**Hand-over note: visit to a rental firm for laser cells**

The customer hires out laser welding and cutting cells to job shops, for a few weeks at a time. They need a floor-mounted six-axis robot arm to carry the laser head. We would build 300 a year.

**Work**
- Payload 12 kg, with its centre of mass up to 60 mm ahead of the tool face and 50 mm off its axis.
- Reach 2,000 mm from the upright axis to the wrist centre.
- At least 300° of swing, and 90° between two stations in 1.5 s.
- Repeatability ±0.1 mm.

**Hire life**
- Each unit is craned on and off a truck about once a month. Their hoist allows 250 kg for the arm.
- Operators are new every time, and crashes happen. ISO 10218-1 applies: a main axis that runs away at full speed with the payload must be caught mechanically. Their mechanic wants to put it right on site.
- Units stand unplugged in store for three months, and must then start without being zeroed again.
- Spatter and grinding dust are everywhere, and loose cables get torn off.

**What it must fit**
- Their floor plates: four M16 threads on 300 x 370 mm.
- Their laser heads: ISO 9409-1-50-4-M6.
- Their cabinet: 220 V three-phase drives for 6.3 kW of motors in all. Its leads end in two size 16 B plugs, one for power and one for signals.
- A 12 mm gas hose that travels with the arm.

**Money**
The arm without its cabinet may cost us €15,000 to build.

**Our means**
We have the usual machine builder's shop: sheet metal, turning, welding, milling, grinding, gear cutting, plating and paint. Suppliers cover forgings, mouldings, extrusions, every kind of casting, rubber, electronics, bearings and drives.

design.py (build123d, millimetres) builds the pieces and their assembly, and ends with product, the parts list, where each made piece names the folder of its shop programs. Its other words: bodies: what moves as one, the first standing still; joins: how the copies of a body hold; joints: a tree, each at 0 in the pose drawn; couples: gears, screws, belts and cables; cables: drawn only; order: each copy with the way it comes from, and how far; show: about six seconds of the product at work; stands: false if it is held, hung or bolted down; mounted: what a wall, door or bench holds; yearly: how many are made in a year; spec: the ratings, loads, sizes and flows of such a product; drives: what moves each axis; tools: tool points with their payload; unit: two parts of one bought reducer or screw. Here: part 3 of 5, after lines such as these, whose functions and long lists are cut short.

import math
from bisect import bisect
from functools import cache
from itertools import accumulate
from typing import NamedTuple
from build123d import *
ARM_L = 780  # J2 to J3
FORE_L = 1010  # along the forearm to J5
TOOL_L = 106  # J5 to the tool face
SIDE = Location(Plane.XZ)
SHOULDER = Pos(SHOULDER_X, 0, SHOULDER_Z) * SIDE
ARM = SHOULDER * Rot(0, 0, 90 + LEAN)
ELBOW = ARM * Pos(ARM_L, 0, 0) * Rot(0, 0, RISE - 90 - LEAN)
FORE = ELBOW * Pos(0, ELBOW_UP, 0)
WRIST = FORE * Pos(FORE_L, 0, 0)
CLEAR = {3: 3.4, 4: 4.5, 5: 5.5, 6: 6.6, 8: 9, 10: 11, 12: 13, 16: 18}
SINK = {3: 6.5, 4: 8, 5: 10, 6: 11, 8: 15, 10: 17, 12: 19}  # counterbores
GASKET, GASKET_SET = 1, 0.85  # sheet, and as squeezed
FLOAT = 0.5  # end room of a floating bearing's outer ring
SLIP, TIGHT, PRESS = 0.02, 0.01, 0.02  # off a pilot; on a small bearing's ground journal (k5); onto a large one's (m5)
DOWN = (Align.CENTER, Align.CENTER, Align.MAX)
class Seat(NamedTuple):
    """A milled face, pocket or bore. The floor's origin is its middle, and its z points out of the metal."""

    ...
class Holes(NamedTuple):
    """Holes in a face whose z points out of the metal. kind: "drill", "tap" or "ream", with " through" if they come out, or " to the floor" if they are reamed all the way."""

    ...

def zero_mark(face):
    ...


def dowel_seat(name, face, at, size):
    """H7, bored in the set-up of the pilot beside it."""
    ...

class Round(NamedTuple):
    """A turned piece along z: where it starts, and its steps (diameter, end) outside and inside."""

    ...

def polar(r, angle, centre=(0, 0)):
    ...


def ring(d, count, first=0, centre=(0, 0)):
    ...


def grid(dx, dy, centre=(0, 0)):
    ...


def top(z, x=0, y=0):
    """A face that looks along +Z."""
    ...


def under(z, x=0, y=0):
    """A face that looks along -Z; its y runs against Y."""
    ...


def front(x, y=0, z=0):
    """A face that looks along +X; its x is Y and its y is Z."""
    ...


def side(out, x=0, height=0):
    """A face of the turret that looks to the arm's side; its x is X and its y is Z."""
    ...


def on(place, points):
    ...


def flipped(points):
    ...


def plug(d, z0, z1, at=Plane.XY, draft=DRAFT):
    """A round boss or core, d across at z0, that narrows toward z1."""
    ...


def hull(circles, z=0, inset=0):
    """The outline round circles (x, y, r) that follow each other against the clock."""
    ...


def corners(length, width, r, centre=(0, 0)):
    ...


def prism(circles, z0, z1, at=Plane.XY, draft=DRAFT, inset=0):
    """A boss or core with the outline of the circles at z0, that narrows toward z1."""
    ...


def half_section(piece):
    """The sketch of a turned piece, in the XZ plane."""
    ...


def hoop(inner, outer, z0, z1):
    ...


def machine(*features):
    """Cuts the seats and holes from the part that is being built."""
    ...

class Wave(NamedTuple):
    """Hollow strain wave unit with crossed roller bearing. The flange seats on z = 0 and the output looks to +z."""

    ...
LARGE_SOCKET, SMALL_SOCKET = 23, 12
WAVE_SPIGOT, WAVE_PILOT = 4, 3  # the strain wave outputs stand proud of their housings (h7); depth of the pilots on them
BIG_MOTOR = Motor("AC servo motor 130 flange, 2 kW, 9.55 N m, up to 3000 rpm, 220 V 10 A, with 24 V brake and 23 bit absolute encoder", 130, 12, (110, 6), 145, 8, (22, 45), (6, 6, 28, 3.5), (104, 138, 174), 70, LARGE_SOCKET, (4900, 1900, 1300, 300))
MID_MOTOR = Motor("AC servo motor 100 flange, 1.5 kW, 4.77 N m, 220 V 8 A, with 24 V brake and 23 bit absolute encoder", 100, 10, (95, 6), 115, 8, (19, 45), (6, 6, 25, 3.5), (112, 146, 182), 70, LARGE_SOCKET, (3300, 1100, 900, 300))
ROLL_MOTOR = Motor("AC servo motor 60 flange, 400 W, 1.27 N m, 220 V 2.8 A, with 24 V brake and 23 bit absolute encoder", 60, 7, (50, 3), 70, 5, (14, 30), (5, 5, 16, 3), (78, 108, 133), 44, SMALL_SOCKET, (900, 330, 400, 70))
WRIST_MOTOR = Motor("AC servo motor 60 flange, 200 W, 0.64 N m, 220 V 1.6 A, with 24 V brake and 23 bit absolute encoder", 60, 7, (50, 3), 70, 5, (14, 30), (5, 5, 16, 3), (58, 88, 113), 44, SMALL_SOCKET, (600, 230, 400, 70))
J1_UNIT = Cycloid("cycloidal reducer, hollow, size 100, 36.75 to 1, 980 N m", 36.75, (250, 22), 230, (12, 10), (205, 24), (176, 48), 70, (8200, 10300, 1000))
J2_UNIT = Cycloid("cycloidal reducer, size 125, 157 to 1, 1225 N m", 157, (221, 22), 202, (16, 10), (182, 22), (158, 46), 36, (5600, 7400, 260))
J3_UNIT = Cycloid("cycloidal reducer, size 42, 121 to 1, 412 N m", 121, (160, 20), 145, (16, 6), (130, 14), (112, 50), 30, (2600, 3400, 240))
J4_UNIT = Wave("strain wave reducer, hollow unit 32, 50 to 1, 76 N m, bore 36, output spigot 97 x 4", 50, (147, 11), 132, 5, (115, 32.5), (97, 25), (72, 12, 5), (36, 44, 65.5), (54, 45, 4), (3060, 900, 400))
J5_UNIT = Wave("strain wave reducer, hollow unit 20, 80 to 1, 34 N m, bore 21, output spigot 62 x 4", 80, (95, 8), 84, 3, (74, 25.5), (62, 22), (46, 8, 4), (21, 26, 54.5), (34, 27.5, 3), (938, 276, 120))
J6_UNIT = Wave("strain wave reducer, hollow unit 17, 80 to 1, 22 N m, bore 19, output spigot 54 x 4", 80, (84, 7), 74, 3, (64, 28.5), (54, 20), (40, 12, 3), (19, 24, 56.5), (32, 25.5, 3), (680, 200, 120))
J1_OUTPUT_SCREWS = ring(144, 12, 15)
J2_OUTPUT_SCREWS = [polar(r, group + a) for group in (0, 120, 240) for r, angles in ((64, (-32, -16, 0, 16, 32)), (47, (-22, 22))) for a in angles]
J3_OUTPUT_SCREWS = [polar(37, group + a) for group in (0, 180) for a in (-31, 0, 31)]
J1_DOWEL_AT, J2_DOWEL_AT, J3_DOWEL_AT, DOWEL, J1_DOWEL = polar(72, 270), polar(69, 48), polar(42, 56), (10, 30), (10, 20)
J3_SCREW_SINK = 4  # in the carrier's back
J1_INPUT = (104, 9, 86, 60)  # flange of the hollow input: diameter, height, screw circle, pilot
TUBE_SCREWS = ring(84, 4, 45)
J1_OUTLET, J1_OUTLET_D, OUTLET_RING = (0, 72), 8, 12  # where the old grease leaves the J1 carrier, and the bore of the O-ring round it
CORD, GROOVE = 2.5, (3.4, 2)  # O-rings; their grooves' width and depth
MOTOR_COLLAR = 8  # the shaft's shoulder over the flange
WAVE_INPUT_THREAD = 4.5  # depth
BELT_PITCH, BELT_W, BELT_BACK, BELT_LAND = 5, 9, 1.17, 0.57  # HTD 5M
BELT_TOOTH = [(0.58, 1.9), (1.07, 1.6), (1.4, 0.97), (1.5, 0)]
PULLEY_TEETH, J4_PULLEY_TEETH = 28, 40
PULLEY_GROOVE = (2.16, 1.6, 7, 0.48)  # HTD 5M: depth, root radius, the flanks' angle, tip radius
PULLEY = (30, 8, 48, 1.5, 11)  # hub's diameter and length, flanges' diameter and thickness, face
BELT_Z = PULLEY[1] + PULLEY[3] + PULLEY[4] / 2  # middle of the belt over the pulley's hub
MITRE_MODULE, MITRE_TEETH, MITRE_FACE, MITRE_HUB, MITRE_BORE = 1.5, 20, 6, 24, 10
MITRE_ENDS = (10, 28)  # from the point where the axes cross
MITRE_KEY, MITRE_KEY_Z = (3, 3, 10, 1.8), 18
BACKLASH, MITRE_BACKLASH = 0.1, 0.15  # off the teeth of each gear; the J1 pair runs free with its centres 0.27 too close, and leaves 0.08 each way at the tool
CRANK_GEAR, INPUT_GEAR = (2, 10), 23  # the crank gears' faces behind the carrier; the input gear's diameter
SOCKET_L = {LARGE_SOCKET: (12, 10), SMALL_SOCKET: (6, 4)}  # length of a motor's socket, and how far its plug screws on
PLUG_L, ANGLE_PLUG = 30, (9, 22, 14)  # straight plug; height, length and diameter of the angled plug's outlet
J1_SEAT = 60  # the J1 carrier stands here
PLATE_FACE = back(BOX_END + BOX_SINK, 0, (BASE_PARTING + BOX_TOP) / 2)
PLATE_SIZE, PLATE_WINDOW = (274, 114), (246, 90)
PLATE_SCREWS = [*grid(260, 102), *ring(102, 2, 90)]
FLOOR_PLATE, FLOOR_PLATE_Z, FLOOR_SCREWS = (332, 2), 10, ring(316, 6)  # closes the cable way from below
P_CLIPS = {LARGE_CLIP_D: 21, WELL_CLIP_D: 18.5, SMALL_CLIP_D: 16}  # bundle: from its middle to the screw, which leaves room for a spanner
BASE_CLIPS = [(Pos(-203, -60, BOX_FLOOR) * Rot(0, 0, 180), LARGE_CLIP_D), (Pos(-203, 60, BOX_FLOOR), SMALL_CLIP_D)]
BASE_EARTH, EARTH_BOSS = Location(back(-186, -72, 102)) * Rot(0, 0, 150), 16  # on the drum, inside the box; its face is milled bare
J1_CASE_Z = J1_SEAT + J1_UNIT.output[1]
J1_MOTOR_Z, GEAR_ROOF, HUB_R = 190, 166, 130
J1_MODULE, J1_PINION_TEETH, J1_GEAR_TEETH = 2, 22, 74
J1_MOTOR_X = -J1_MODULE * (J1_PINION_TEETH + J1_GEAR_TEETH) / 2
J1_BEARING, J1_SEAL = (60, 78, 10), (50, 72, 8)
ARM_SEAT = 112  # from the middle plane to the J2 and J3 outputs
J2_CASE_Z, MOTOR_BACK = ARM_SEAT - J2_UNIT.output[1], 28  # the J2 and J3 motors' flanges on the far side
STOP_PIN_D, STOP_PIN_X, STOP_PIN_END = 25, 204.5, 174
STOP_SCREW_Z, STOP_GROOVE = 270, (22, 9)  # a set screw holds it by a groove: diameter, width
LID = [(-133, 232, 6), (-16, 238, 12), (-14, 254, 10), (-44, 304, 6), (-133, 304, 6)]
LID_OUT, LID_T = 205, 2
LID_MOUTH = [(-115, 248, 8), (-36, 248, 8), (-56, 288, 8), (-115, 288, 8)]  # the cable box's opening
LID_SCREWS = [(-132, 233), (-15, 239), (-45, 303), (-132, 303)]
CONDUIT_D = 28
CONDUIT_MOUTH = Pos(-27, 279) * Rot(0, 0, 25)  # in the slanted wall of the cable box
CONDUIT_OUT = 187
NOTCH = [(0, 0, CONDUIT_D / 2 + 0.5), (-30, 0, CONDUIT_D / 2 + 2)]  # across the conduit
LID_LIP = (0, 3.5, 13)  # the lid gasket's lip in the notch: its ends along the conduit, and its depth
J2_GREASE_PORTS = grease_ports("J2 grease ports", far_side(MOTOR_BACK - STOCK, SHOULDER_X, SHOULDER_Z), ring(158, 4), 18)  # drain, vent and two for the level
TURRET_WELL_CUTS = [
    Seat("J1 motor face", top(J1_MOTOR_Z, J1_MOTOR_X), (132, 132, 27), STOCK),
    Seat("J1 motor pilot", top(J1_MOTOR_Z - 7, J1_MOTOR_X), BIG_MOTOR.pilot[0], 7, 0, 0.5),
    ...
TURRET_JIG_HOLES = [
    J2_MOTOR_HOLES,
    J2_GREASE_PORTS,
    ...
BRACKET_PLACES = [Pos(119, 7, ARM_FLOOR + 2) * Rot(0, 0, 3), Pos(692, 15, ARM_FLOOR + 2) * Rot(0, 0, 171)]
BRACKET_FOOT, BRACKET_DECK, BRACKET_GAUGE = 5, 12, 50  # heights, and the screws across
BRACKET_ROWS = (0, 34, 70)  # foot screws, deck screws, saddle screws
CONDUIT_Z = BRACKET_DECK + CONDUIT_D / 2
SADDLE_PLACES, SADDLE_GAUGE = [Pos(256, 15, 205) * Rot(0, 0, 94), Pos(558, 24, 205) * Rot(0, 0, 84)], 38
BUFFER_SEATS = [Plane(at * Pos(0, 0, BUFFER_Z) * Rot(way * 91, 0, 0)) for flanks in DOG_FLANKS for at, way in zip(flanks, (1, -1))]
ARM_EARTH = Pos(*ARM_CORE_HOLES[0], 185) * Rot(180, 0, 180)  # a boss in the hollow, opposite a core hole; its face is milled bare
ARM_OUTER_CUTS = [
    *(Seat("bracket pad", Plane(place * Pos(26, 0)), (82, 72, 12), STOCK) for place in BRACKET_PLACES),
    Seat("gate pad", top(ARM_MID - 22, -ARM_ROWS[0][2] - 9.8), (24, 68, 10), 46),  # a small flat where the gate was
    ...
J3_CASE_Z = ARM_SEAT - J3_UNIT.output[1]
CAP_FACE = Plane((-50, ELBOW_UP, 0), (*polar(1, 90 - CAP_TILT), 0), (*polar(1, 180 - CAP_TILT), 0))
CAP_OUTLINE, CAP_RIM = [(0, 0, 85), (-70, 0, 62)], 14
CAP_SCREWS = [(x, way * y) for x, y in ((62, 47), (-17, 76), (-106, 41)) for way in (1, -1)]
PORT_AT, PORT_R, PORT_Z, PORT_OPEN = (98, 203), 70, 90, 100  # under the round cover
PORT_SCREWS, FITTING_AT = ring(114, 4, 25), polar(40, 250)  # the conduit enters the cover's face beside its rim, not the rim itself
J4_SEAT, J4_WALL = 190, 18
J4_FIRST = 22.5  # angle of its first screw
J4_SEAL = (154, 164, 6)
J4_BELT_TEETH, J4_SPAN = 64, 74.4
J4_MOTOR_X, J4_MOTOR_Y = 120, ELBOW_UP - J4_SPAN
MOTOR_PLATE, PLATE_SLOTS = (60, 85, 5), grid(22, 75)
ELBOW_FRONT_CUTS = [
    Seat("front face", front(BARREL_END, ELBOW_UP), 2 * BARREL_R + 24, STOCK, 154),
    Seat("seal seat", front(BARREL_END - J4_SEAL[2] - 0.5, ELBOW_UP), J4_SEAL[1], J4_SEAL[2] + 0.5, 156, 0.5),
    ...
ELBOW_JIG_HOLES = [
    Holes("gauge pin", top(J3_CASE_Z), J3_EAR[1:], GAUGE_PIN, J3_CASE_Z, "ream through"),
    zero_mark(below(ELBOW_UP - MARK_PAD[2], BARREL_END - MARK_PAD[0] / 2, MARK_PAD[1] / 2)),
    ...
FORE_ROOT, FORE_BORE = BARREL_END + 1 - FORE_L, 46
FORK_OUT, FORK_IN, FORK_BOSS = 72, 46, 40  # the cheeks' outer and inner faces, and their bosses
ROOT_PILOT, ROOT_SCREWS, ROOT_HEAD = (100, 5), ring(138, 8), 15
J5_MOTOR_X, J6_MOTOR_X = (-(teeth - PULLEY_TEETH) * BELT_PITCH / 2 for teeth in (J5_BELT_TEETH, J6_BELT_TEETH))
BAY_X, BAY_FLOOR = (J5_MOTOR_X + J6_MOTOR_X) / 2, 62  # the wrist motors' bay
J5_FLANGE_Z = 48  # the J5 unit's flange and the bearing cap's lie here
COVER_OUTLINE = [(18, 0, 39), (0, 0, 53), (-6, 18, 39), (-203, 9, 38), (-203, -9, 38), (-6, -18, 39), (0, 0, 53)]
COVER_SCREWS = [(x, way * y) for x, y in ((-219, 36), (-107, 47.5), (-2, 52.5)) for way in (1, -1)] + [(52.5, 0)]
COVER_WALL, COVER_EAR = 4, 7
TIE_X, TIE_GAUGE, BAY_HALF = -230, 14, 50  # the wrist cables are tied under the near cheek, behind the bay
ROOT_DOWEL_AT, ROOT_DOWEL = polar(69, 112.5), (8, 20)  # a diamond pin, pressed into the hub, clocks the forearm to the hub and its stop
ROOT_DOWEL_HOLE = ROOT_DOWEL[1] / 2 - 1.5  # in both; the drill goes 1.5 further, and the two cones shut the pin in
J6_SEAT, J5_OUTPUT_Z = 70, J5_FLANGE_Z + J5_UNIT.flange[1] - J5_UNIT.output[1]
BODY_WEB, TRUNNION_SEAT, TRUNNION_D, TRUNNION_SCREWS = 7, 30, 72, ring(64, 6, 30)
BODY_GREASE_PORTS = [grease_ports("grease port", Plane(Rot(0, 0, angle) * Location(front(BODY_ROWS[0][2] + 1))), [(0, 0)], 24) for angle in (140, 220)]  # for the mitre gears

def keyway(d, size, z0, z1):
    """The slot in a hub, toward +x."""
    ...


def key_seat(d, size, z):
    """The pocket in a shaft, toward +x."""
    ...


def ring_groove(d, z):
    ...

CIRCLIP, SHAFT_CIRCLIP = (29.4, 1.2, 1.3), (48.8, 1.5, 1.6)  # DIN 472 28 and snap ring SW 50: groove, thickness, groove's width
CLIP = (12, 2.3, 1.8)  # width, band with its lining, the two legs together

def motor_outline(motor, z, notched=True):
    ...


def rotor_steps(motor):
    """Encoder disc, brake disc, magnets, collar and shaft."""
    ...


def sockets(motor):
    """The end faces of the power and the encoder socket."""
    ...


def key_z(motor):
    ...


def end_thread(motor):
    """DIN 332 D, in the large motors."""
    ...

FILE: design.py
def make_motor_rotor(motor):
    with BuildPart() as rotor:
        revolve(half_section(rotor_steps(motor)), Axis.Z)
        machine(key_seat(motor.shaft[0], motor.key, key_z(motor)), *end_thread(motor))
    return rotor.part


def make_motor_plug():
    """Its socket ends on z = 0."""
    grip = SOCKET_L[LARGE_SOCKET][1]
    with BuildPart() as plugged:
        revolve(half_section(Round(-grip, [(28, 6), (25, 20), (17, PLUG_L)], edge=1)), Axis.Z)
        Cylinder(LARGE_SOCKET / 2, grip, align=DOWN, mode=Mode.SUBTRACT)
    return plugged.part


def make_angled_plug():
    grip, (height, length, d) = SOCKET_L[SMALL_SOCKET][1], ANGLE_PLUG
    with BuildPart() as plugged:
        revolve(half_section(Round(-grip, [(16, 2.5), (d - 1, height)])), Axis.Z)
        add(plug(d, -8, length, front(0, 0, height), 0))
        Cylinder(SMALL_SOCKET / 2, grip, align=DOWN, mode=Mode.SUBTRACT)
    return plugged.part


# ---------------------------------------------------------------- cycloidal reducers
CRANK_BORES = {J2_UNIT: 28, J3_UNIT: 18}  # the cranks' bearings in the carrier
TUBE_RING_Z = 5


def case_ring_z(unit):
    return -unit.spigot[1] / 2


def make_cycloid_case(unit, screws):
    back_z, (output, height) = -unit.spigot[1], unit.output
    with BuildPart() as case:
        revolve(half_section(Round(back_z, [(unit.spigot[0], 0), unit.flange, (unit.circle - SINK[unit.screws[1]] - 1, height - 8)], [(output + 0.2, 0), (output - 16, unit.flange[1]), (output + 0.2, height - 8)])), Axis.Z)
        add(ring_groove(unit.spigot[0], case_ring_z(unit)), mode=Mode.SUBTRACT)
        machine(Holes("screws", top(unit.flange[1]), screws, CLEAR[unit.screws[1]], unit.flange[1]))
    return case.part


J1_CARRIER_HOLES = [Holes("base screws", top(J1_UNIT.output[1]), J1_OUTPUT_SCREWS, 10, 22, "tap"), Holes("tube screws", top(J1_UNIT.output[1]), TUBE_SCREWS, 5, 12, "tap"),
                    Holes("grease way", top(J1_UNIT.output[1]), flipped([J1_OUTLET]), J1_OUTLET_D, J1_UNIT.output[1] + J1_UNIT.spigot[1]), dowel_seat("dowel", top(J1_UNIT.output[1]), *flipped([J1_DOWEL_AT]), J1_DOWEL)]
J2_CARRIER_HOLES = [Holes("arm screws", top(J2_UNIT.output[1]), J2_OUTPUT_SCREWS, 10, 18, "tap"), dowel_seat("dowel", top(J2_UNIT.output[1]), J2_DOWEL_AT, DOWEL)]
J3_CARRIER_HOLES = [Holes("arm screws", under(J3_SCREW_SINK - J3_UNIT.spigot[1]), J3_OUTPUT_SCREWS, CLEAR[12], J3_UNIT.output[1] + J3_UNIT.spigot[1] - J3_SCREW_SINK, sink=(SINK[12], J3_SCREW_SINK)),
                    dowel_seat("dowel", top(J3_UNIT.output[1]), J3_DOWEL_AT, DOWEL)]


def make_cycloid_carrier(unit, holes, rings=(), cranks=None):
    back_z, (output, height) = -unit.spigot[1], unit.output
    with BuildPart() as carrier:
        revolve(half_section(Round(back_z, [(output, -0.1), (output - 16.2, unit.flange[1] + 0.1), (output, height)], [(unit.bore, height)])), Axis.Z)
        machine(*holes)
        for x, y, bore in rings:
            add(Pos(x, y) * hoop(bore + CORD - GROOVE[0], bore + CORD + GROOVE[0], height - GROOVE[1], height), mode=Mode.SUBTRACT)
        if cranks:
            for x, y in cranks[0]:
                add([plug(16, back_z + 1, back_z - CRANK_GEAR[0], top(0, x, y), 0), plug(cranks[1], back_z - CRANK_GEAR[0], back_z - CRANK_GEAR[1], top(0, x, y), 0)])
                machine(Seat("crank bearing", top(height - 6, x, y), CRANK_BORES[unit], 6))
    return carrier.part


J1_INPUT_END = -J1_UNIT.spigot[1] - J1_INPUT[1]
J1_INPUT_HOLES = Holes("centre gear screws", under(J1_INPUT_END), ring(J1_INPUT[2], 6), 6, J1_INPUT[1] - 0.1, "tap through")


def make_j1_input():
    with BuildPart() as sleeve:
        revolve(half_section(Round(J1_INPUT_END, [(J1_INPUT[0], -J1_UNIT.spigot[1] - 0.1), (J1_UNIT.bore - 0.1, J1_UNIT.flange[1])], [(J1_INPUT[3], J1_UNIT.flange[1])])), Axis.Z)
        machine(J1_INPUT_HOLES)
    return sleeve.part


def input_gear_end(unit):
    """From the motor's flange to the carrier's back."""
    return MOTOR_BACK + ARM_SEAT - unit.output[1] - unit.spigot[1]


def make_input_gear(unit, motor):
    (d, length), end = motor.shaft, input_gear_end(unit)
    with BuildPart() as gear:
        revolve(half_section(Round(MOTOR_COLLAR, [(d + 14, length + 7), (INPUT_GEAR, end)], [(d, length + 1), (CLEAR[end_thread(motor)[0].d], end)])), Axis.Z)
        add(keyway(d, motor.key, MOTOR_COLLAR, length + 1), mode=Mode.SUBTRACT)
    return gear.part

# ---------------------------------------------------------------- strain wave units
def make_wave_housing(unit):
    (case, depth), shaft = unit.spigot, unit.shaft[1]
    with BuildPart() as housing:
        revolve(half_section(Round(-depth, [(case, 0), unit.flange, (case, unit.output[1] - WAVE_SPIGOT)], [(shaft + 0.9, 2), (unit.output[0] + 0.9, unit.output[1] - WAVE_SPIGOT)])), Axis.Z)
        machine(Holes("screws", top(unit.flange[1]), ring(unit.circle, 12), unit.screw + 0.5, unit.flange[1]))
    return housing.part


def output_holes(unit):
    circle, count, d = unit.output_screws
    return Holes("output screws", top(unit.output[1]), ring(circle, count), d, 1.5 * d, "tap")


def make_wave_output(unit):
    with BuildPart() as output:
        revolve(half_section(Round(2.3, [unit.output], [(unit.shaft[1] + 0.9, unit.output[1] - 2), (unit.shaft[1] + 5, unit.output[1])], 0.3)), Axis.Z)
        machine(output_holes(unit))
    return output.part


def input_end(unit):
    return unit.output[1] + 1 - unit.shaft[2]


def input_holes(unit):
    return Holes("input screws", under(input_end(unit)), ring(unit.input[1], 6), unit.input[2], WAVE_INPUT_THREAD, "tap")


def make_wave_input(unit):
    with BuildPart() as shaft:
        revolve(half_section(Round(input_end(unit), [(unit.input[0], -unit.spigot[1] - 0.4), (unit.shaft[1], unit.output[1] + 1)], [(unit.shaft[0], unit.output[1] + 1)], 0.3)), Axis.Z)
        machine(input_holes(unit))
    return shaft.part


# ---------------------------------------------------------------- belts and gears
def pitch_r(teeth):
    return teeth * BELT_PITCH / math.tau


def groove_flank(teeth, offset=0):
    """One side of the groove on +x, or a line that far off it: the root's middle, the straight flank's ends, the tip radius' middle and its end on the rim."""
    r, (depth, root, angle, tip) = pitch_r(teeth) - BELT_LAND, PULLEY_GROOVE
    centre, up, across = Vector(r - depth + root, 0), Vector(polar(1, angle)), Vector(polar(1, angle + 90))
    low = centre + across * (root + tip)
    corner = low + up * (math.sqrt((r - tip) ** 2 - low.dot(across) ** 2) - low.dot(up))
    out = corner.normalized()
    return [centre - Vector(root - offset, 0), centre + across * (root - offset), *(corner + way.normalized() * (tip + offset) for way in (-across, out - across, out))]


def pulley_outline(teeth, z):
    """HTD 5M; a groove lies on +x."""
    flank = [(p.X, p.Y) for p in groove_flank(teeth)]
    edges, land = [], polar(pitch_r(teeth) - BELT_LAND, 180 / teeth)
    for k in range(teeth):
        rise, fall, next_fall, (crest,) = ([(x, y, z) for x, y in on(Rot(0, 0, 360 * (k + step) / teeth), points)] for step, points in ((0, flank), (0, flipped(flank)), (1, flipped(flank)), (0, [land])))
        edges += [Edge.make_three_point_arc(*fall[:1:-1]), Edge.make_line(fall[2], fall[1]), Edge.make_three_point_arc(fall[1], *rise[:2]), Edge.make_line(*rise[1:3]),
                  Edge.make_three_point_arc(*rise[2:]), Edge.make_three_point_arc(rise[-1], crest, next_fall[-1])]
    return Face(Wire(edges))


def set_screw_hole(hub, bore, z):
    return Holes("set screw", Plane((0, hub / 2, z), (1, 0, 0), (0, 1, 0)), [(0, 0)], 4, (hub - bore) / 2, "tap through")


PULLEY_SET_SCREW = set_screw_hole(PULLEY[0], WRIST_MOTOR.shaft[0], PULLEY[1] / 2)
MITRE_SET_SCREW = set_screw_hole(MITRE_HUB, MITRE_BORE, MITRE_ENDS[1] - 4.5)


def make_keyed_pulley(flanged):
    """Each belt has one flanged pulley, so that it slides on over the other."""
    hub, length, flange, gauge, face = PULLEY
    end, bore = length + 2 * gauge + face, WRIST_MOTOR.shaft[0]
    with BuildPart() as pulley:
        revolve(half_section(Round(0, [(hub, length), (flange, length + gauge), (hub, end - gauge), (flange, end)] if flanged else [(hub, end)], edge=0.3)), Axis.Z)
        extrude(pulley_outline(PULLEY_TEETH, length + gauge), face, dir=(0, 0, 1))
        Hole(bore / 2)
        add(keyway(bore, WRIST_MOTOR.key, 0, end), mode=Mode.SUBTRACT)
        machine(PULLEY_SET_SCREW)
    return pulley.part


def make_belt(teeth, driven, span):
    """Round the driven pulley at the origin and the motor's on -x."""
    r1, r2 = pitch_r(driven), pitch_r(PULLEY_TEETH)
    lean = math.asin((r1 - r2) / span)
    wrap, run, half = r1 * (math.pi / 2 + lean), span * math.cos(lean), teeth * BELT_PITCH / 2

    def point(s, out):
        s, way = (s % (2 * half), 1) if s % (2 * half) <= half else (-s % (2 * half), -1)
        turn = min(s, wrap) / r1 + max(s - wrap - run, 0) / r2
        along = min(max(s - wrap, 0), run) / run
        r = r1 + (r2 - r1) * along + out
        return r * math.cos(turn) - span * along, way * r * math.sin(turn), 0

    tooth = [(-u, depth) for u, depth in BELT_TOOTH[::-1]] + BELT_TOOTH
    inner = Wire.make_polygon([point(k * BELT_PITCH + u, -BELT_LAND - depth) for k in range(teeth) for u, depth in tooth])
    with BuildPart() as belt:
        extrude(Face(hull([(0, 0, r1 + BELT_BACK), (-span, 0, r2 + BELT_BACK)]), [inner]), BELT_W / 2, both=True)
    return belt.part


def flank(module, teeth, backlash):
    """(radius, angle from the tooth's middle) along a 20 degree involute, from root to tip."""
    pitch, pressure = module * teeth / 2, math.radians(20)
    base, root = pitch * math.cos(pressure), pitch - 1.25 * module
    half = (math.pi * module / 2 - backlash) / (2 * pitch) + math.tan(pressure) - pressure
    start = max(base, root + 0.25 * module)
    radii = [start + (pitch + module - start) * k / 5 for k in range(6)]
    points = [(r, half - math.tan(math.acos(base / r)) + math.acos(base / r)) for r in radii]
    return [(r, math.degrees(a)) for r, a in [(root, points[0][1] + 0.15 * module / root), *points]]


def gear_outline(module, teeth, z):
    """A tooth lies on +x."""
    edges, points = [], flank(module, teeth, BACKLASH)
    for k in range(teeth):
        rise, fall, next_rise = ([(*polar(r, 360 * (k + step) / teeth + way * a), z) for r, a in points] for step, way in ((0, -1), (0, 1), (1, -1)))
        edges += [Edge.make_line(*rise[:2]), Edge.make_spline(rise[1:]), Edge.make_line(rise[-1], fall[-1]), Edge.make_spline(fall[:0:-1]), Edge.make_line(fall[1], fall[0]), Edge.make_line(fall[0], next_rise[0])]
    return Face(Wire(edges))


def make_mitre_gear():
    """The pitch cone's point is the origin; a tooth space lies on +x."""
    module, pitch = MITRE_MODULE, MITRE_MODULE * MITRE_TEETH / 2
    cone, virtual = pitch * math.sqrt(2), MITRE_TEETH * math.sqrt(2)
    toe = 1 - MITRE_FACE / cone

    def heel(out, across=0):
        return Vector(pitch + out / math.sqrt(2), across, pitch - out / math.sqrt(2))

    wall = [polar(r, 180 / virtual - a) for r, a in flank(module, virtual, MITRE_BACKLASH)]
    wall.append((wall[-1][0] + 0.6, wall[-1][1] + 0.3))
    space = [heel(x - cone, way * y) for way in (1, -1) for x, y in wall[::way]]
    cutter = Solid.make_loft([Wire.make_polygon([p * k for p in space]) for k in (toe - 0.1, 1.1)], ruled=True)
    rim = [heel(-2 * module) * toe, heel(module) * toe, heel(module), heel(-(pitch - MITRE_HUB / 2) * math.sqrt(2))]
    with BuildPart() as gear:
        with BuildSketch(Plane.XZ):
            Polygon((MITRE_BORE / 2, rim[0].Z), *[(p.X, p.Z) for p in rim], (MITRE_HUB / 2, MITRE_ENDS[1]), (MITRE_BORE / 2, MITRE_ENDS[1]), align=None)
        revolve(axis=Axis.Z)
        add([Rot(0, 0, 360 * k / MITRE_TEETH) * cutter for k in range(MITRE_TEETH)], mode=Mode.SUBTRACT)
        add(keyway(MITRE_BORE, MITRE_KEY, 0, MITRE_ENDS[1]), mode=Mode.SUBTRACT)
        machine(MITRE_SET_SCREW)
    return gear.part


# ---------------------------------------------------------------- J1 gears and cable tube
PINION_TEETH_Z, GEAR_TEETH_Z = (28, 45.5), (4, 20)
PINION = Round(MOTOR_COLLAR, [(38, PINION_TEETH_Z[0]), (J1_MODULE * (J1_PINION_TEETH + 2), PINION_TEETH_Z[1])], [(BIG_MOTOR.shaft[0], PINION_TEETH_Z[1])])
END_WASHER = (9, 28, 3)  # DIN 440
GEAR_Z = J1_CASE_Z - J1_INPUT_END
CENTRE_GEAR = Round(-3, [(J1_INPUT[3] - SLIP, 0), (J1_INPUT[0], GEAR_TEETH_Z[0]), (J1_MODULE * (J1_GEAR_TEETH + 2), GEAR_TEETH_Z[1]), (65, GEAR_ROOF - GEAR_Z), (J1_BEARING[0] + PRESS, GEAR_ROOF - GEAR_Z + J1_BEARING[2])],
                    [(53, GEAR_ROOF - GEAR_Z + J1_BEARING[2])])
GEAR_GRIP = 12
GEAR_HOLES = Holes("screws", top(GEAR_GRIP), J1_INPUT_HOLES.at, CLEAR[6], GEAR_GRIP, sink=(SINK[6], GEAR_TEETH_Z[1] - GEAR_GRIP))
TUBE_TOP, TUBE_BORE = 136, 42
CABLE_TUBE = Round(-6, [(96, 0), (J1_UNIT.bore - SLIP, 2 * TUBE_RING_Z), (J1_SEAL[0], TUBE_TOP)], [(TUBE_BORE, TUBE_TOP)], 1)
TUBE_HOLES = Holes("screws", under(CABLE_TUBE.start), TUBE_SCREWS, CLEAR[5], -CABLE_TUBE.start)
SLEEVE_BORE, SLEEVE_LIP = 37, 8  # a sleeve in each end of the tube keeps the twisting cables off the steel, and leads them out over a bell mouth
CABLE_SLEEVE = Round((CABLE_TUBE.start - TUBE_TOP + 1) / 2, [(TUBE_BORE - 1, -25), (TUBE_BORE + 0.1, 0), (56, SLEEVE_LIP)], [(SLEEVE_BORE, SLEEVE_LIP)], 0.8, 7)


def tooth_spaces(teeth, z0, z1):
    rim = Face(Wire.make_circle(J1_MODULE * (teeth + 4) / 2, top(z0 - 0.5)), [gear_outline(J1_MODULE, teeth, z0 - 0.5).outer_wire()])
    return Solid.extrude(rim, (0, 0, z1 - z0 + 1))


def make_pinion():
    with BuildPart() as pinion:
        revolve(half_section(PINION), Axis.Z)
        add(tooth_spaces(J1_PINION_TEETH, *PINION_TEETH_Z), mode=Mode.SUBTRACT)
        add(keyway(BIG_MOTOR.shaft[0], BIG_MOTOR.key, PINION.start, PINION_TEETH_Z[1]), mode=Mode.SUBTRACT)
    return pinion.part


def make_centre_gear():
    with BuildPart() as gear:
        revolve(half_section(CENTRE_GEAR), Axis.Z)
        add(tooth_spaces(J1_GEAR_TEETH, *GEAR_TEETH_Z), mode=Mode.SUBTRACT)
        machine(GEAR_HOLES)
    return gear.part


def make_cable_tube():
    with BuildPart() as tube:
        revolve(half_section(CABLE_TUBE), Axis.Z)
        add(ring_groove(J1_UNIT.bore, TUBE_RING_Z), mode=Mode.SUBTRACT)
        machine(TUBE_HOLES)
    return tube.part


def make_cable_sleeve():
    with BuildPart() as sleeve:
        revolve(half_section(CABLE_SLEEVE), Axis.Z)
    return sleeve.part


# ---------------------------------------------------------------- J4 hub, stop, liner and pulley
J4_OUTPUT, HUB_GRIP, HUB_BACK = J4_SEAT + J4_UNIT.output[1], 13, 10
HUB_FACE = FORE_L + FORE_ROOT - J4_OUTPUT
LINER = Round(-100, [(J4_UNIT.shaft[0] - 2, 0), (56, 4)], [(28, 4)], 0.8)
HUB = Round(-WAVE_PILOT, [(104, HUB_BACK), (J4_SEAL[0], HUB_FACE), (ROOT_PILOT[0] - SLIP, HUB_FACE + ROOT_PILOT[1])],
            [(J4_UNIT.output[0] + SLIP, 0), (J4_UNIT.shaft[1] + 2, 2), (LINER.outside[0][0] + 0.2, HUB_GRIP), (86, HUB_FACE + ROOT_PILOT[1])])
STOP_ANGLE, STOP_GAUGE, STOP_R = J4_FIRST + 45, *(J4_UNIT.circle * k for k in (math.sin(math.radians(15)), math.cos(math.radians(15)) / 2))  # the block lies under two of the unit's screws
STOP_FOOT, STOP_TOOTH, STOP_T = (48, 10), (8, 23, 15), 10  # length, height; width, height, height of its root; thickness
STOP_HOLES = Holes("screws", Plane((0, STOP_FOOT[1], STOP_T / 2), (1, 0, 0), (0, 1, 0)), ring(STOP_GAUGE, 2), CLEAR[5], STOP_FOOT[1])
STOP_SCREW_AT, LINER_SCREWS = polar(J4_UNIT.circle / 2, STOP_ANGLE + 180), ring(46, 3)  # this screw's head meets the block's tooth
HUB_HOLES = [
    Holes("output screws", top(HUB_GRIP), output_holes(J4_UNIT).at, CLEAR[5], HUB_GRIP),
    Holes("liner screws", top(HUB_GRIP), LINER_SCREWS, 3, 7, "tap"),
    Holes("forearm screws", top(HUB_FACE), ROOT_SCREWS, 8, HUB_FACE - HUB_BACK, "tap through"),
    Holes("dowel", top(HUB_FACE), [ROOT_DOWEL_AT], ROOT_DOWEL[0], ROOT_DOWEL_HOLE, "ream to the floor"),
    Holes("stop screw", top(HUB_FACE), [STOP_SCREW_AT], 8, HUB_FACE - HUB_BACK, "tap through"),
]
LINER_HOLES = Holes("screws", top(LINER.outside[-1][1]), LINER_SCREWS, CLEAR[3], LINER.outside[-1][1])


class Driven(NamedTuple):
    """A pulley that is screwed on the input end of a strain wave unit, which is z = 0."""

    unit: Wave
    teeth: int
    grip: float
    skirt: float

    def blank(self):
        return Round(-self.grip, [(2 * (pitch_r(self.teeth) - BELT_LAND), self.skirt)], [(self.unit.shaft[0], 0), (self.unit.input[0] + SLIP, self.skirt)], 0.3)

    def holes(self):
        return Holes("screws", under(-self.grip), input_holes(self.unit).at, CLEAR[self.unit.input[2]], self.grip)


J4_PULLEY, J5_PULLEY = Driven(J4_UNIT, J4_PULLEY_TEETH, 12, 3), Driven(J5_UNIT, PULLEY_TEETH, 6, 5)


def make_hub():
    with BuildPart() as hub:
        revolve(half_section(HUB), Axis.Z)
        machine(*HUB_HOLES)
    return hub.part


def make_stop_block():
    (length, foot), (width, height, root) = STOP_FOOT, STOP_TOOTH
    half = [(length / 2, 0), (length / 2, foot), (STOP_GAUGE / 2 - SINK[5] / 2 - 0.5, foot), (width / 2, root), (width / 2, height)]
    with BuildPart() as block:
        with BuildSketch() as outline:
            Polygon(*half, *[(-x, y) for x, y in half[::-1]], align=None)
            fillet(outline.vertices(), 1)
        extrude(amount=STOP_T)
        machine(STOP_HOLES)
    return block.part


def make_liner():
    with BuildPart() as liner:
        revolve(half_section(LINER), Axis.Z)
        machine(LINER_HOLES)
    return liner.part


def make_driven_pulley(size):
    with BuildPart() as pulley:
        revolve(half_section(size.blank()), Axis.Z)
        extrude(pulley_outline(size.teeth, -size.grip), size.grip + size.skirt, dir=(0, 0, 1), mode=Mode.INTERSECT)
        machine(size.holes())
    return pulley.part


def make_j4_pulley():
    return make_driven_pulley(J4_PULLEY)


def make_j5_pulley():
    return make_driven_pulley(J5_PULLEY)


# ---------------------------------------------------------------- wrist shafts, measured from J5
SHAFT_BEARING, SHAFT_BEARINGS_Z = (15, 28, 7), (33, 60)  # 6902, sealed on both sides
WRIST_BELT_Z = 88
PULLEY_Z, CIRCLIP_Z = WRIST_BELT_Z - BELT_Z, SHAFT_BEARINGS_Z[1] + SHAFT_BEARING[2]
J5_BEARING, J5_SEAL = (50, 65, 7), (52, 68, 8)  # the seal shuts the fork's gap off from the bearing and the belt
FLANGE_BACK = J5_FLANGE_Z + J5_UNIT.flange[1]
J5_BEARING_Z = FLANGE_BACK - J5_BEARING[2]
J5_SEAL_Z = J5_BEARING_Z - FLOAT - J5_SEAL[2]
TRUNNION_GRIP, TRUNNION_END = 6, PULLEY_Z - 2
TRUNNION = Round(TRUNNION_SEAT, [(TRUNNION_D - SLIP, TRUNNION_SEAT + TRUNNION_GRIP), (J5_SEAL[0], J5_BEARING_Z), (J5_BEARING[0] + PRESS, FLANGE_BACK + 6.5), (40, TRUNNION_END)],
                 [(24.5, SHAFT_BEARINGS_Z[0]), (SHAFT_BEARING[1] + TIGHT, TRUNNION_END)])  # the outer rings slide in (G6)
TRUNNION_HOLES = Holes("screws", top(TRUNNION_SEAT + TRUNNION_GRIP), TRUNNION_SCREWS, CLEAR[3], TRUNNION_GRIP)
BEARING_CAP = Round(J5_SEAL_Z, [(J5_UNIT.spigot[0] - 0.07, J5_FLANGE_Z), (J5_UNIT.flange[0], FLANGE_BACK)], [(J5_SEAL[1], J5_SEAL_Z + J5_SEAL[2]), (J5_BEARING[1], FLANGE_BACK)])
BEARING_CAP_HOLES = Holes("screws", top(FLANGE_BACK), ring(J5_UNIT.circle, 6), CLEAR[3], J5_UNIT.flange[1])
CROSS_SHAFT = Round(MITRE_ENDS[0] + 1, [(MITRE_BORE - SLIP, MITRE_ENDS[1]), (SHAFT_BEARING[0] + TIGHT, SHAFT_BEARINGS_Z[0] + SHAFT_BEARING[2]), (18, SHAFT_BEARINGS_Z[1]), (SHAFT_BEARING[0] + TIGHT, PULLEY_Z),
                                        (WRIST_MOTOR.shaft[0] - SLIP, PULLEY_Z + 21)], edge=0.3)
CROSS_KEY_Z = PULLEY_Z + 11
CROSS_KEY_SEATS = [key_seat(MITRE_BORE, MITRE_KEY, MITRE_KEY_Z), key_seat(WRIST_MOTOR.shaft[0], WRIST_MOTOR.key, CROSS_KEY_Z)]
J6_INPUT = J6_SEAT + input_end(J6_UNIT)
GEAR_STUB, STUB_GRIP = Round(CROSS_SHAFT.start, [(MITRE_BORE - SLIP, MITRE_ENDS[1]), (36, J6_INPUT), (J6_UNIT.shaft[0] - SLIP, J6_INPUT + 4)], edge=0.3), 3
STUB_HOLES = Holes("screws", under(J6_INPUT - STUB_GRIP), input_holes(J6_UNIT).at, CLEAR[3], STUB_GRIP, sink=(6, J6_INPUT - STUB_GRIP - MITRE_ENDS[1]))


def make_trunnion():
    with BuildPart() as trunnion:
        revolve(half_section(TRUNNION), Axis.Z)
        add(hoop(SHAFT_BEARING[1] - 1, CIRCLIP[0], CIRCLIP_Z, CIRCLIP_Z + CIRCLIP[2]), mode=Mode.SUBTRACT)
        add(hoop(SHAFT_CIRCLIP[0], J5_SEAL[0], FLANGE_BACK, FLANGE_BACK + SHAFT_CIRCLIP[2]), mode=Mode.SUBTRACT)
        machine(TRUNNION_HOLES)
    return trunnion.part


def make_bearing_cap():
    with BuildPart() as cap:
        revolve(half_section(BEARING_CAP), Axis.Z)
        machine(BEARING_CAP_HOLES)
    return cap.part


def make_cross_shaft():
    with BuildPart() as shaft:
        revolve(half_section(CROSS_SHAFT), Axis.Z)
        machine(*CROSS_KEY_SEATS)
    return shaft.part


def make_gear_stub():
    with BuildPart() as stub:
        revolve(half_section(GEAR_STUB), Axis.Z)
        machine(CROSS_KEY_SEATS[0], STUB_HOLES)
    return stub.part


# ---------------------------------------------------------------- tool flange ISO 9409-1-50-4-M6
J6_OUTPUT, FLANGE_GRIP, ISO_CIRCLE = J6_SEAT + J6_UNIT.output[1], 6, 50
ISO_SPIGOT = 6.5  # height of the 63 h8 spigot and depth of the 31.5 H7 recess: the standard's 6, and a lead-in
TOOL_FLANGE = Round(J6_OUTPUT - 8, [(84, TOOL_L - ISO_SPIGOT), (63 - SLIP, TOOL_L)], [(J6_UNIT.spigot[0] + 2, J6_OUTPUT - WAVE_PILOT), (J6_UNIT.output[0] + SLIP, J6_OUTPUT), (J6_UNIT.shaft[1] + 2, TOOL_L - ISO_SPIGOT), (31.5, TOOL_L)])
FLANGE_SCREWS = [p for k, p in enumerate(output_holes(J6_UNIT).at) if k % 3]
FLANGE_HOLES = [
    Holes("output screws", top(J6_OUTPUT + FLANGE_GRIP), FLANGE_SCREWS, CLEAR[3], FLANGE_GRIP, sink=(6, TOOL_L - J6_OUTPUT - FLANGE_GRIP)),
    Holes("tool screws", top(TOOL_L), ring(ISO_CIRCLE, 4, 45), 6, 9, "tap"),
    Holes("tool dowel", top(TOOL_L), ring(ISO_CIRCLE, 1), 6, 7, "ream"),
]
FLANGE_MARK = zero_mark(front(TOOL_FLANGE.outside[0][0] / 2, 0, TOOL_FLANGE.start + 5))


def make_tool_flange():
    with BuildPart() as flange:
        revolve(half_section(TOOL_FLANGE), Axis.Z)
        machine(*FLANGE_HOLES, FLANGE_MARK)
    return flange.part


# ---------------------------------------------------------------- conduit clamps on the lower arm
BRACKET_ENDS, BRACKET_W, BRACKET_EAR = (-9, 78), 64, (24, 22)
BAND_X, BAND, BAND_GROOVE = 13, (8, 0.5), 1.5
BRACKET_OUTLINE = corners(BRACKET_ENDS[1] - BRACKET_ENDS[0], BRACKET_W, 9, (sum(BRACKET_ENDS) / 2, 0))
BRACKET_TOP_CUTS = [
    *(Seat("ear", top(BRACKET_FOOT, BRACKET_ENDS[0] + 4, way * (BRACKET_GAUGE / 2 + 4)), (*BRACKET_EAR, 4), BRACKET_DECK - BRACKET_FOOT) for way in (1, -1)),
    *(Seat("band slot", top(0, BAND_X, way * (CONDUIT_D / 2 + 1.5)), (BAND[0] + 4, 3, 1.5), BRACKET_DECK) for way in (1, -1)),
    Holes("ear screws", top(BRACKET_FOOT, BRACKET_ROWS[0]), ring(BRACKET_GAUGE, 2, 90), CLEAR[5], BRACKET_FOOT),
    Holes("deck screws", top(BRACKET_FOOT, BRACKET_ROWS[1]), ring(BRACKET_GAUGE, 2, 90), CLEAR[5], BRACKET_FOOT, sink=(SINK[5], BRACKET_DECK - BRACKET_FOOT)),
    Holes("saddle screws", top(BRACKET_DECK, BRACKET_ROWS[2]), ring(BRACKET_GAUGE, 2, 90), 5, BRACKET_DECK, "tap through"),
]
BRACKET_UNDER_CUTS = [Seat("band groove", under(BAND_GROOVE, BAND_X), (BAND[0] + 6, CONDUIT_D + 10, 3), BAND_GROOVE)]
BAND_LOOP = [(0, CONDUIT_Z, CONDUIT_D / 2), (0.2 - CONDUIT_D / 2, BAND_GROOVE + 0.2, 0.2), (CONDUIT_D / 2 - 0.2, BAND_GROOVE + 0.2, 0.2)]
SHEET, SADDLE_W, HOSE_D = 1.5, 14, 12


def make_conduit_bracket():
    with BuildPart() as bracket:
        extrude(Face(hull(BRACKET_OUTLINE)), BRACKET_DECK, dir=(0, 0, 1))
        machine(*BRACKET_TOP_CUTS, *BRACKET_UNDER_CUTS)
    return bracket.part


def make_saddle(d, gauge):
    """A strap over a hose that runs along y."""
    r, end = d / 2 + SHEET, (gauge + SADDLE_W) / 2
    with BuildPart() as saddle:
        with BuildSketch(Plane.XZ) as strap:
            with Locations((0, d / 2)):
                Circle(r)
            Rectangle(2 * r, d / 2, align=(Align.CENTER, Align.MIN))
            Rectangle(2 * end, SHEET, align=(Align.CENTER, Align.MIN))
            with Locations((0, d / 2)):
                Circle(d / 2, mode=Mode.SUBTRACT)
                Rectangle(d, d, align=(Align.CENTER, Align.MAX), mode=Mode.SUBTRACT)
            Rectangle(2 * end, d, align=(Align.CENTER, Align.MAX), mode=Mode.SUBTRACT)
            for x, z, radius in ((r, SHEET, SHEET), (d / 2, 0, 2 * SHEET)):
                fillet([v for v in strap.vertices() if math.dist((abs(v.X), v.Y), (x, z)) < 0.01], radius)
        extrude(amount=SADDLE_W / 2, both=True)
        fillet(saddle.edges().filter_by(Axis.Z).filter_by(lambda edge: abs(edge.center().X) > end - 0.1), SADDLE_W / 2 - 0.5)
        with Locations(*ring(gauge, 2)):
            Hole(CLEAR[5] / 2)
    return saddle.part


def make_conduit_saddle():
    return make_saddle(CONDUIT_D, BRACKET_GAUGE)


def make_hose_saddle():
    return make_saddle(HOSE_D, SADDLE_GAUGE)


# ---------------------------------------------------------------- flat pieces
MOTOR_PLATE_HOLES = Holes("motor screws", top(MOTOR_PLATE[2]), ring(WRIST_MOTOR.circle, 4, 45), 5, MOTOR_PLATE[2], "tap through")
TENSION = 3  # the slots' travel


def make_motor_plate():
    """Carries a 60 flange motor, and slides to tighten its belt."""
    with BuildPart() as plate:
        with BuildSketch():
            RectangleRounded(*MOTOR_PLATE[:2], 9)
            Circle(WRIST_MOTOR.pilot[0] / 2 + 0.1, mode=Mode.SUBTRACT)
            with Locations(*PLATE_SLOTS):
                SlotCenterToCenter(TENSION, CLEAR[4], mode=Mode.SUBTRACT)
        extrude(amount=MOTOR_PLATE[2])
        machine(MOTOR_PLATE_HOLES)
    return plate.part


def make_lid():
    with BuildPart() as lid:
        extrude(Face(hull(LID, inset=-2)), LID_T, dir=(0, 0, 1))
        with Locations(*LID_SCREWS):
            Hole(CLEAR[5] / 2)
    return lid.part


def make_lid_gasket():
    """Its lip fills the notch over the conduit; it is drawn as squeezed."""
    at, (start, end, depth) = Plane(CONDUIT_MOUTH * Pos(0, 0, CONDUIT_OUT - LID_OUT) * Rot(0, 90, 0)), LID_LIP
    with BuildPart() as gasket:
        add(prism(NOTCH, start, end, at, 0))
        split(bisect_by=top(-depth))
        split(bisect_by=top(GASKET_SET / 2), keep=Keep.BOTTOM)
        add(plug(CONDUIT_D + 1, start - 2, end + 2, at, 0), mode=Mode.SUBTRACT)
        extrude(Face(hull(LID), [hull(LID_MOUTH)]), GASKET_SET, dir=(0, 0, 1))
        with Locations(*LID_SCREWS):
            Hole(CLEAR[5] / 2)
    return gasket.part


def make_floor_plate():
    with BuildPart() as plate:
        with BuildSketch():
            Circle(FLOOR_PLATE[0] / 2)
            with Locations(*FLOOR_SCREWS, (0, 0)):  # the middle one drains
                Circle(CLEAR[5] / 2, mode=Mode.SUBTRACT)
        extrude(amount=FLOOR_PLATE[1])
    return plate.part


def make_gasket(outline, width, screws, d):
    with BuildPart() as gasket:
        with BuildSketch():
            add(Face(hull(outline), [hull(outline, inset=width)]))
            with Locations(*screws):
                Circle(1.6 * d)
                Circle(CLEAR[d] / 2, mode=Mode.SUBTRACT)
            add(Face(hull(outline)), mode=Mode.INTERSECT)
        extrude(amount=GASKET)
    return gasket.part


def make_wrist_gasket():
    return make_gasket(COVER_OUTLINE, COVER_WALL, COVER_SCREWS, 4)


def make_cap_gasket():
    return make_gasket(CAP_OUTLINE, CAP_RIM - 2, CAP_SCREWS, 5)


def make_port_gasket():
    with BuildPart() as gasket:
        with BuildSketch():
            Circle(PORT_R)
            Circle(PORT_R - 5, mode=Mode.SUBTRACT)
            for x, y in PORT_SCREWS:  # an ear round each screw
                add(Face(hull([(1.2 * x, 1.2 * y, 9), (x, y, 9)])))
            Circle(PORT_R, mode=Mode.INTERSECT)
            with Locations(*PORT_SCREWS):
                Circle(CLEAR[5] / 2, mode=Mode.SUBTRACT)
        extrude(amount=GASKET)
    return gasket.part


def make_panel_gasket():
    return make_gasket(corners(*PANEL, 3), 4, PANEL_SCREWS, 4)


def make_plate_gasket():
    return make_gasket(corners(*PLATE_SIZE, 5), 4.5, PLATE_SCREWS, 5)


# ---------------------------------------------------------------- connector plate and encoder batteries
PLATE_T = 4
SOCKETS_AT, SOCKET, SOCKET_CUT, SOCKET_SCREWS = [(-60, 20), (60, 20)], (113, 43, 4, 29), (82, 35), grid(103, 32)  # size 16 B: flange, its thickness, height
SOCKET_BACK = 14
PANEL_AT, PANEL, PANEL_CUT, PANEL_SCREWS = (0, -26), (130, 38), (104, 28), grid(118, 26)
EARTH_AT, LUG = (-95, -26), (5.3, 10, 0.8, 16)  # ring terminal: hole, ring, thickness, length
PLATE_HOLES = Holes("socket and panel screws", top(PLATE_T), [p for at, screws in (*((at, SOCKET_SCREWS) for at in SOCKETS_AT), (PANEL_AT, PANEL_SCREWS)) for p in on(Pos(*at), screws)], 4, PLATE_T, "tap through")
SHELF, SHELF_LEG, SHELF_DROP = (96, 60), 19, 11  # width and depth; height of its leg; below the panel's middle
SHELF_SCREWS = [(-41, 11), (41, 11)]
CELL, CELLS_X, CELL_Y = (14.3, 50.3), (-27, -12.7), 7
TIE_Y, TIE, WIDE_TIE = 32, (3.6, 1), (7.6, 1.5)
TIE_LOOP = [(CELLS_X[1], CELL[0] / 2, CELL[0] / 2), (CELLS_X[0], CELL[0] / 2, CELL[0] / 2), (CELLS_X[0] - CELL[0] / 2 + 0.1, 0.1 - SHEET, 0.1), (CELLS_X[1] + CELL[0] / 2 - 0.1, 0.1 - SHEET, 0.1)]
TIE_SLOTS = [(CELLS_X[0] - CELL[0] / 2 - 1, TIE_Y), (CELLS_X[1] + CELL[0] / 2 + 1, TIE_Y)]
BOARD, BOARD_AT, BOARD_SCREWS, STANDOFF = (40, 32, 1.6), (24, 36), [(-15.5, -11.5), (15.5, -11.5)], (3, 4.2, 6)
BOARD_PLUGS = [(-12, 10), (0, 10), (12, 10)]  # two cells in on JST XH, one line out on JST PH, so that neither lead fits the other's socket


def make_connector_plate():
    with BuildPart() as plate:
        with BuildSketch():
            RectangleRounded(*PLATE_SIZE, 5)
            with Locations(*SOCKETS_AT):
                RectangleRounded(*SOCKET_CUT, 2, mode=Mode.SUBTRACT)
            with Locations(PANEL_AT):
                RectangleRounded(*PANEL_CUT, 1, mode=Mode.SUBTRACT)
            with Locations(*PLATE_SCREWS, EARTH_AT):
                Circle(CLEAR[5] / 2, mode=Mode.SUBTRACT)
        extrude(amount=PLATE_T)
        machine(PLATE_HOLES)
    return plate.part


def make_socket(columns, rows):
    length, width, flange, height = SOCKET
    with BuildPart() as socket:
        with BuildSketch():
            RectangleRounded(length, width, 5)
            with Locations(*SOCKET_SCREWS):
                Circle(CLEAR[4] / 2, mode=Mode.SUBTRACT)
        extrude(amount=flange)
        with BuildSketch():
            RectangleRounded(length - 20, width - 1, 5)
        extrude(amount=height)
        with BuildSketch():
            RectangleRounded(SOCKET_CUT[0] - 2, SOCKET_CUT[1] - 2, 2)
        extrude(amount=-SOCKET_BACK)
        with BuildSketch(top(height)):
            RectangleRounded(length - 27, width - 8, 2)
            with GridLocations(64 / (columns - 1), 3.8 if rows > 2 else 14, columns, rows):
                Rectangle(2, 2, mode=Mode.SUBTRACT)
            with Locations((SOCKET_CUT[0] / 2, width / 2 - 7)):  # the key
                Rectangle(6, 8, mode=Mode.SUBTRACT)
        extrude(amount=-14, mode=Mode.SUBTRACT)
    return socket.part


def make_ring_terminal():
    hole, outside, gauge, length = LUG
    with BuildPart() as lug:
        with BuildSketch():
            Circle(outside / 2)
            Rectangle(length, 4, align=(Align.MIN, Align.CENTER))
            Circle(hole / 2, mode=Mode.SUBTRACT)
        extrude(amount=gauge)
        add(plug(4.4, length / 2, length + 1, front(0, 0, 2.4), 0))
    return lug.part


def make_battery_panel():
    with BuildPart() as panel:
        with BuildSketch():
            RectangleRounded(*PANEL, 3)
            with Locations(*PANEL_SCREWS, *[(x, SHELF_DROP - z) for x, z in SHELF_SCREWS]):
                Circle(CLEAR[4] / 2, mode=Mode.SUBTRACT)
        extrude(amount=SHEET)
    return panel.part


def make_battery_shelf():
    """Its top is z = 0, and its leg lies against the panel at y = 0."""
    with BuildPart() as shelf:
        with BuildSketch(Plane.YZ) as angle:
            Polygon((0, -SHEET), (SHELF[1], -SHEET), (SHELF[1], 0), (SHEET, 0), (SHEET, SHELF_LEG), (0, SHELF_LEG), align=None)
            fillet(angle.vertices().sort_by_distance((SHEET, 0))[0], SHEET)
            fillet(angle.vertices().sort_by_distance((0, -SHEET))[0], 2 * SHEET)
        extrude(amount=SHELF[0] / 2, both=True)
        with BuildSketch():
            with Locations(*TIE_SLOTS):
                SlotCenterToCenter(TIE[0] + 1, 2, 90)
            with Locations(*on(Pos(*BOARD_AT), BOARD_SCREWS)):
                Circle(STANDOFF[1] / 2)
        extrude(amount=-SHEET, mode=Mode.SUBTRACT)
        with Locations(Plane.XZ), Locations(*SHELF_SCREWS):
            Hole(CLEAR[4] / 2, 2 * SHEET)
    return shelf.part


def make_cell():
    with BuildPart() as cell:
        revolve(half_section(Round(0, [(CELL[0], CELL[1] - 1.2), (5, CELL[1])], edge=0.4)), Axis.Z)
    return cell.part


def make_battery_board():
    with BuildPart() as board:
        with BuildSketch():
            Rectangle(*BOARD[:2])
            with Locations(*BOARD_SCREWS):
                Circle(1.6, mode=Mode.SUBTRACT)
        extrude(amount=BOARD[2])
    return board.part


# ---------------------------------------------------------------- where the pieces sit
FLOOR, FLIP = Location(), Rot(180, 0, 0)
ROLL, TOOL = FORE * Location(front(0)), WRIST * Location(front(0))  # z along J4, and along J6


def lift(z, turn=0):
    return Pos(0, 0, z) * Rot(0, 0, turn)


J1_CASE, J1_GEAR, J1_TUBE = Location(under(J1_CASE_Z)), lift(GEAR_Z), lift(J1_SEAT)
J2_CASE, J2_CARRIER = SHOULDER * lift(J2_CASE_Z), ARM * lift(J2_CASE_Z)
J3_CASE, J3_CARRIER = ELBOW * lift(J3_CASE_Z), ARM * Pos(ARM_L, 0, J3_CASE_Z)
J4_CASE, J4_HUB = ROLL * lift(J4_SEAT), ROLL * lift(J4_OUTPUT)
J5_CASE, J6_CASE = WRIST * lift(-FLANGE_BACK), TOOL * lift(J6_SEAT)
J4_WHEEL, J5_WHEEL = J4_CASE * lift(input_end(J4_UNIT)), J5_CASE * lift(input_end(J5_UNIT))
J4_BELT_Z = J4_SEAT + input_end(J4_UNIT) - 6
J6_GEAR = TOOL * Rot(0, 0, 180 / MITRE_TEETH)  # a tooth meets the cross shaft's tooth space
MOTORS = {  # joint: size, name, copy, place
    1: (BIG_MOTOR, "Main motor", 1, Location(under(J1_MOTOR_Z, J1_MOTOR_X))),
    2: (BIG_MOTOR, "Main motor", 2, SHOULDER * lift(-MOTOR_BACK, -90)),
    3: (MID_MOTOR, "Elbow motor", 1, ELBOW * lift(-MOTOR_BACK, 90)),
    4: (ROLL_MOTOR, "Roll motor", 1, ROLL * Pos(-J4_SPAN, 0, J4_MOTOR_X)),
    5: (WRIST_MOTOR, "Wrist motor", 1, WRIST * Location(under(-BAY_FLOOR, J5_MOTOR_X)) * Rot(0, 0, 180)),
    6: (WRIST_MOTOR, "Wrist motor", 2, WRIST * Pos(J6_MOTOR_X) * lift(BAY_FLOOR, 180)),
}
MOTOR = {j: row[3] for j, row in MOTORS.items()}

ROTOR = {j: at * Rot(0, 0, {1: 180 / J1_PINION_TEETH, 6: 180 / PULLEY_TEETH}.get(j, 0)) for j, at in MOTOR.items()}  # teeth in mesh
PLUGS = {j: [at * Location(face) for face in sockets(motor)] for j, (motor, _, _, at) in MOTORS.items()}
PULLEYS = [ROTOR[4] * lift(J4_BELT_Z - BELT_Z - J4_MOTOR_X), *(ROTOR[j] * lift(PULLEY_Z - BAY_FLOOR) for j in (5, 6)), WRIST * lift(PULLEY_Z)]
MITRES = [WRIST, J6_GEAR]
BRACKETS, HOSE_SADDLES = [ARM * place for place in BRACKET_PLACES], [ARM * place for place in SADDLE_PLACES]
SADDLES = [at * Pos(BRACKET_ROWS[2], 0, BRACKET_DECK) * Rot(0, 0, 90) for at in BRACKETS]
COVERS = [WRIST * lift(FORK_OUT), WRIST * Location(under(-FORK_OUT))]
CAP, PORT, LID_AT = ELBOW * Location(CAP_FACE), ELBOW * Pos(*PORT_AT, PORT_Z + GASKET_SET), Location(side(LID_OUT))
PLATE = Location(PLATE_FACE) * lift(GASKET_SET)
SOCKETS, BATTERY, EARTH = [PLATE * Pos(*at, PLATE_T) for at in SOCKETS_AT], PLATE * Pos(*PANEL_AT, PLATE_T + GASKET_SET), PLATE * Pos(*EARTH_AT) * FLIP
SHELF_AT = BATTERY * Location(Plane((0, SHELF_DROP, 0), (-1, 0, 0), (0, -1, 0)))
CELLS = [SHELF_AT * Location(Plane((x, CELL_Y, CELL[0] / 2), (1, 0, 0), (0, 1, 0))) for x in CELLS_X]
TERMINALS = [EARTH * Rot(0, 0, 200), BASE_EARTH, ARM * ARM_EARTH]
STUD_NUTS, EARTH_WASHERS = [at * Pos(0, P_CLIPS[d], CLIP[2]) for at, d in BASE_CLIPS], [at * lift(LUG[2]) for at in TERMINALS]
SLEEVES = [J1_TUBE * lift(CABLE_TUBE.start) * FLIP, J1_TUBE * lift(TUBE_TOP)]
STOP_PIN_SCREW = Location(front(STOP_PIN_X + STOP_GROOVE[0] / 2 + 25, 0, STOP_SCREW_Z))
UNDERSIDE, STOP_BLOCK = Location(under(FLOOR_PLATE_Z)), J4_CASE * lift(J4_UNIT.flange[1], STOP_ANGLE) * Location(front(STOP_R - STOP_T / 2))
MOUTH = SIDE * CONDUIT_MOUTH * lift(CONDUIT_OUT)
BUFFERS = [ARM * Location(face) for face in BUFFER_SEATS]
WRIST_BUNDLE, J1_BUNDLE = 13, 15  # the cables of J5 and J6 together, and those of J1
J1_TIE, J1_TIE_AT = MOTOR[1] * lift(-84), ((BIG_MOTOR.frame + J1_BUNDLE) / 2, -24)
ROLL_TIE, ROLL_BUNDLE = MOTOR[4] * lift(-50), (ROLL_MOTOR.frame + WRIST_BUNDLE) / 2
BAY_BUNDLE = BAY_HALF - WRIST_BUNDLE / 2
BAY_TIE_LOOP = [(0, BAY_BUNDLE, WRIST_BUNDLE / 2), *((way * (TIE_GAUGE / 2 - 2.4), FORK_OUT, 0.1) for way in (1, -1))]
BOARD_PLACE = SHELF_AT * Pos(*BOARD_AT, STANDOFF[2] - SHEET)


def round_motor(motor, *bundle):
    """A tie's loop round a motor and the cables (x, y, radius) on its +x face."""
    half = motor.frame / 2
    flat = motor_outline(motor, 0).edges().filter_by(Axis.X).sort_by(SortBy.LENGTH)[-1].length / 2
    return [bundle, *((*on(Rot(0, 0, 90 * k), [p])[0], 0.1) for k in range(4) for p in ((half, flat), (flat, half)))]


def named(features, name):
    return next(f for f in features if f.name == name)


def heads(frame, holes, grip=0):
    """Where the screws of these holes bear, grip above their face."""
    return [frame * Location(holes.face) * Pos(x, y, grip) for x, y in holes.at]


def spread(frame, points, z):
    return [frame * Pos(x, y, z) for x, y in points]


def key_at(frame, d, size, z):
    return frame * Pos(d / 2 - size[3], 0, z)


def dowel_at(frame, at, z):
    """Its X points away from the joint's axis."""
    return frame * Pos(*at, z) * Rot(0, 0, math.degrees(math.atan2(at[1], at[0])))


def motor_key(j):
    motor = MOTORS[j][0]
    return key_at(ROTOR[j], motor.shaft[0], motor.key, key_z(motor))


def motor_screws(j):
    motor = MOTORS[j][0]
    return spread(MOTOR[j] * FLIP, ring(motor.circle, 4, 45), motor.flange)


J4_SCREWS = heads(ELBOW, named(ELBOW_FRONT_CUTS, "J4 screws"), J4_UNIT.flange[1])
GLANDS = heads(FLOOR, named(TURRET_JIG_HOLES, "J2 glands")) + heads(ELBOW, named(ELBOW_JIG_HOLES, "J3 glands"))
GREASE_PLUGS = {
    "J1": heads(FLOOR, named(TURRET_WELL_CUTS, "J1 grease ports")), "cheek": heads(FLOOR, J2_GREASE_PORTS), "lower arm": [heads(ARM, named(ARM_OUTER_CUTS, f"J{j} grease port"))[0] for j in (2, 3)],
    "elbow": heads(ELBOW, named(ELBOW_JIG_HOLES, "J3 grease ports"), -1), "wrist": [heads(WRIST, port, -2)[0] for port in BODY_GREASE_PORTS],
}
PLATE_WASHERS = {j: spread(MOTOR[j] * FLIP, PLATE_SLOTS, 0) if j == 4 else spread(MOTOR[j], PLATE_SLOTS, MOTOR_PLATE[2]) for j in (4, 5, 6)}
SET_SCREWS = [heads(at, PULLEY_SET_SCREW)[0] for at in PULLEYS], [heads(at, MITRE_SET_SCREW, -1)[0] for at in MITRES]
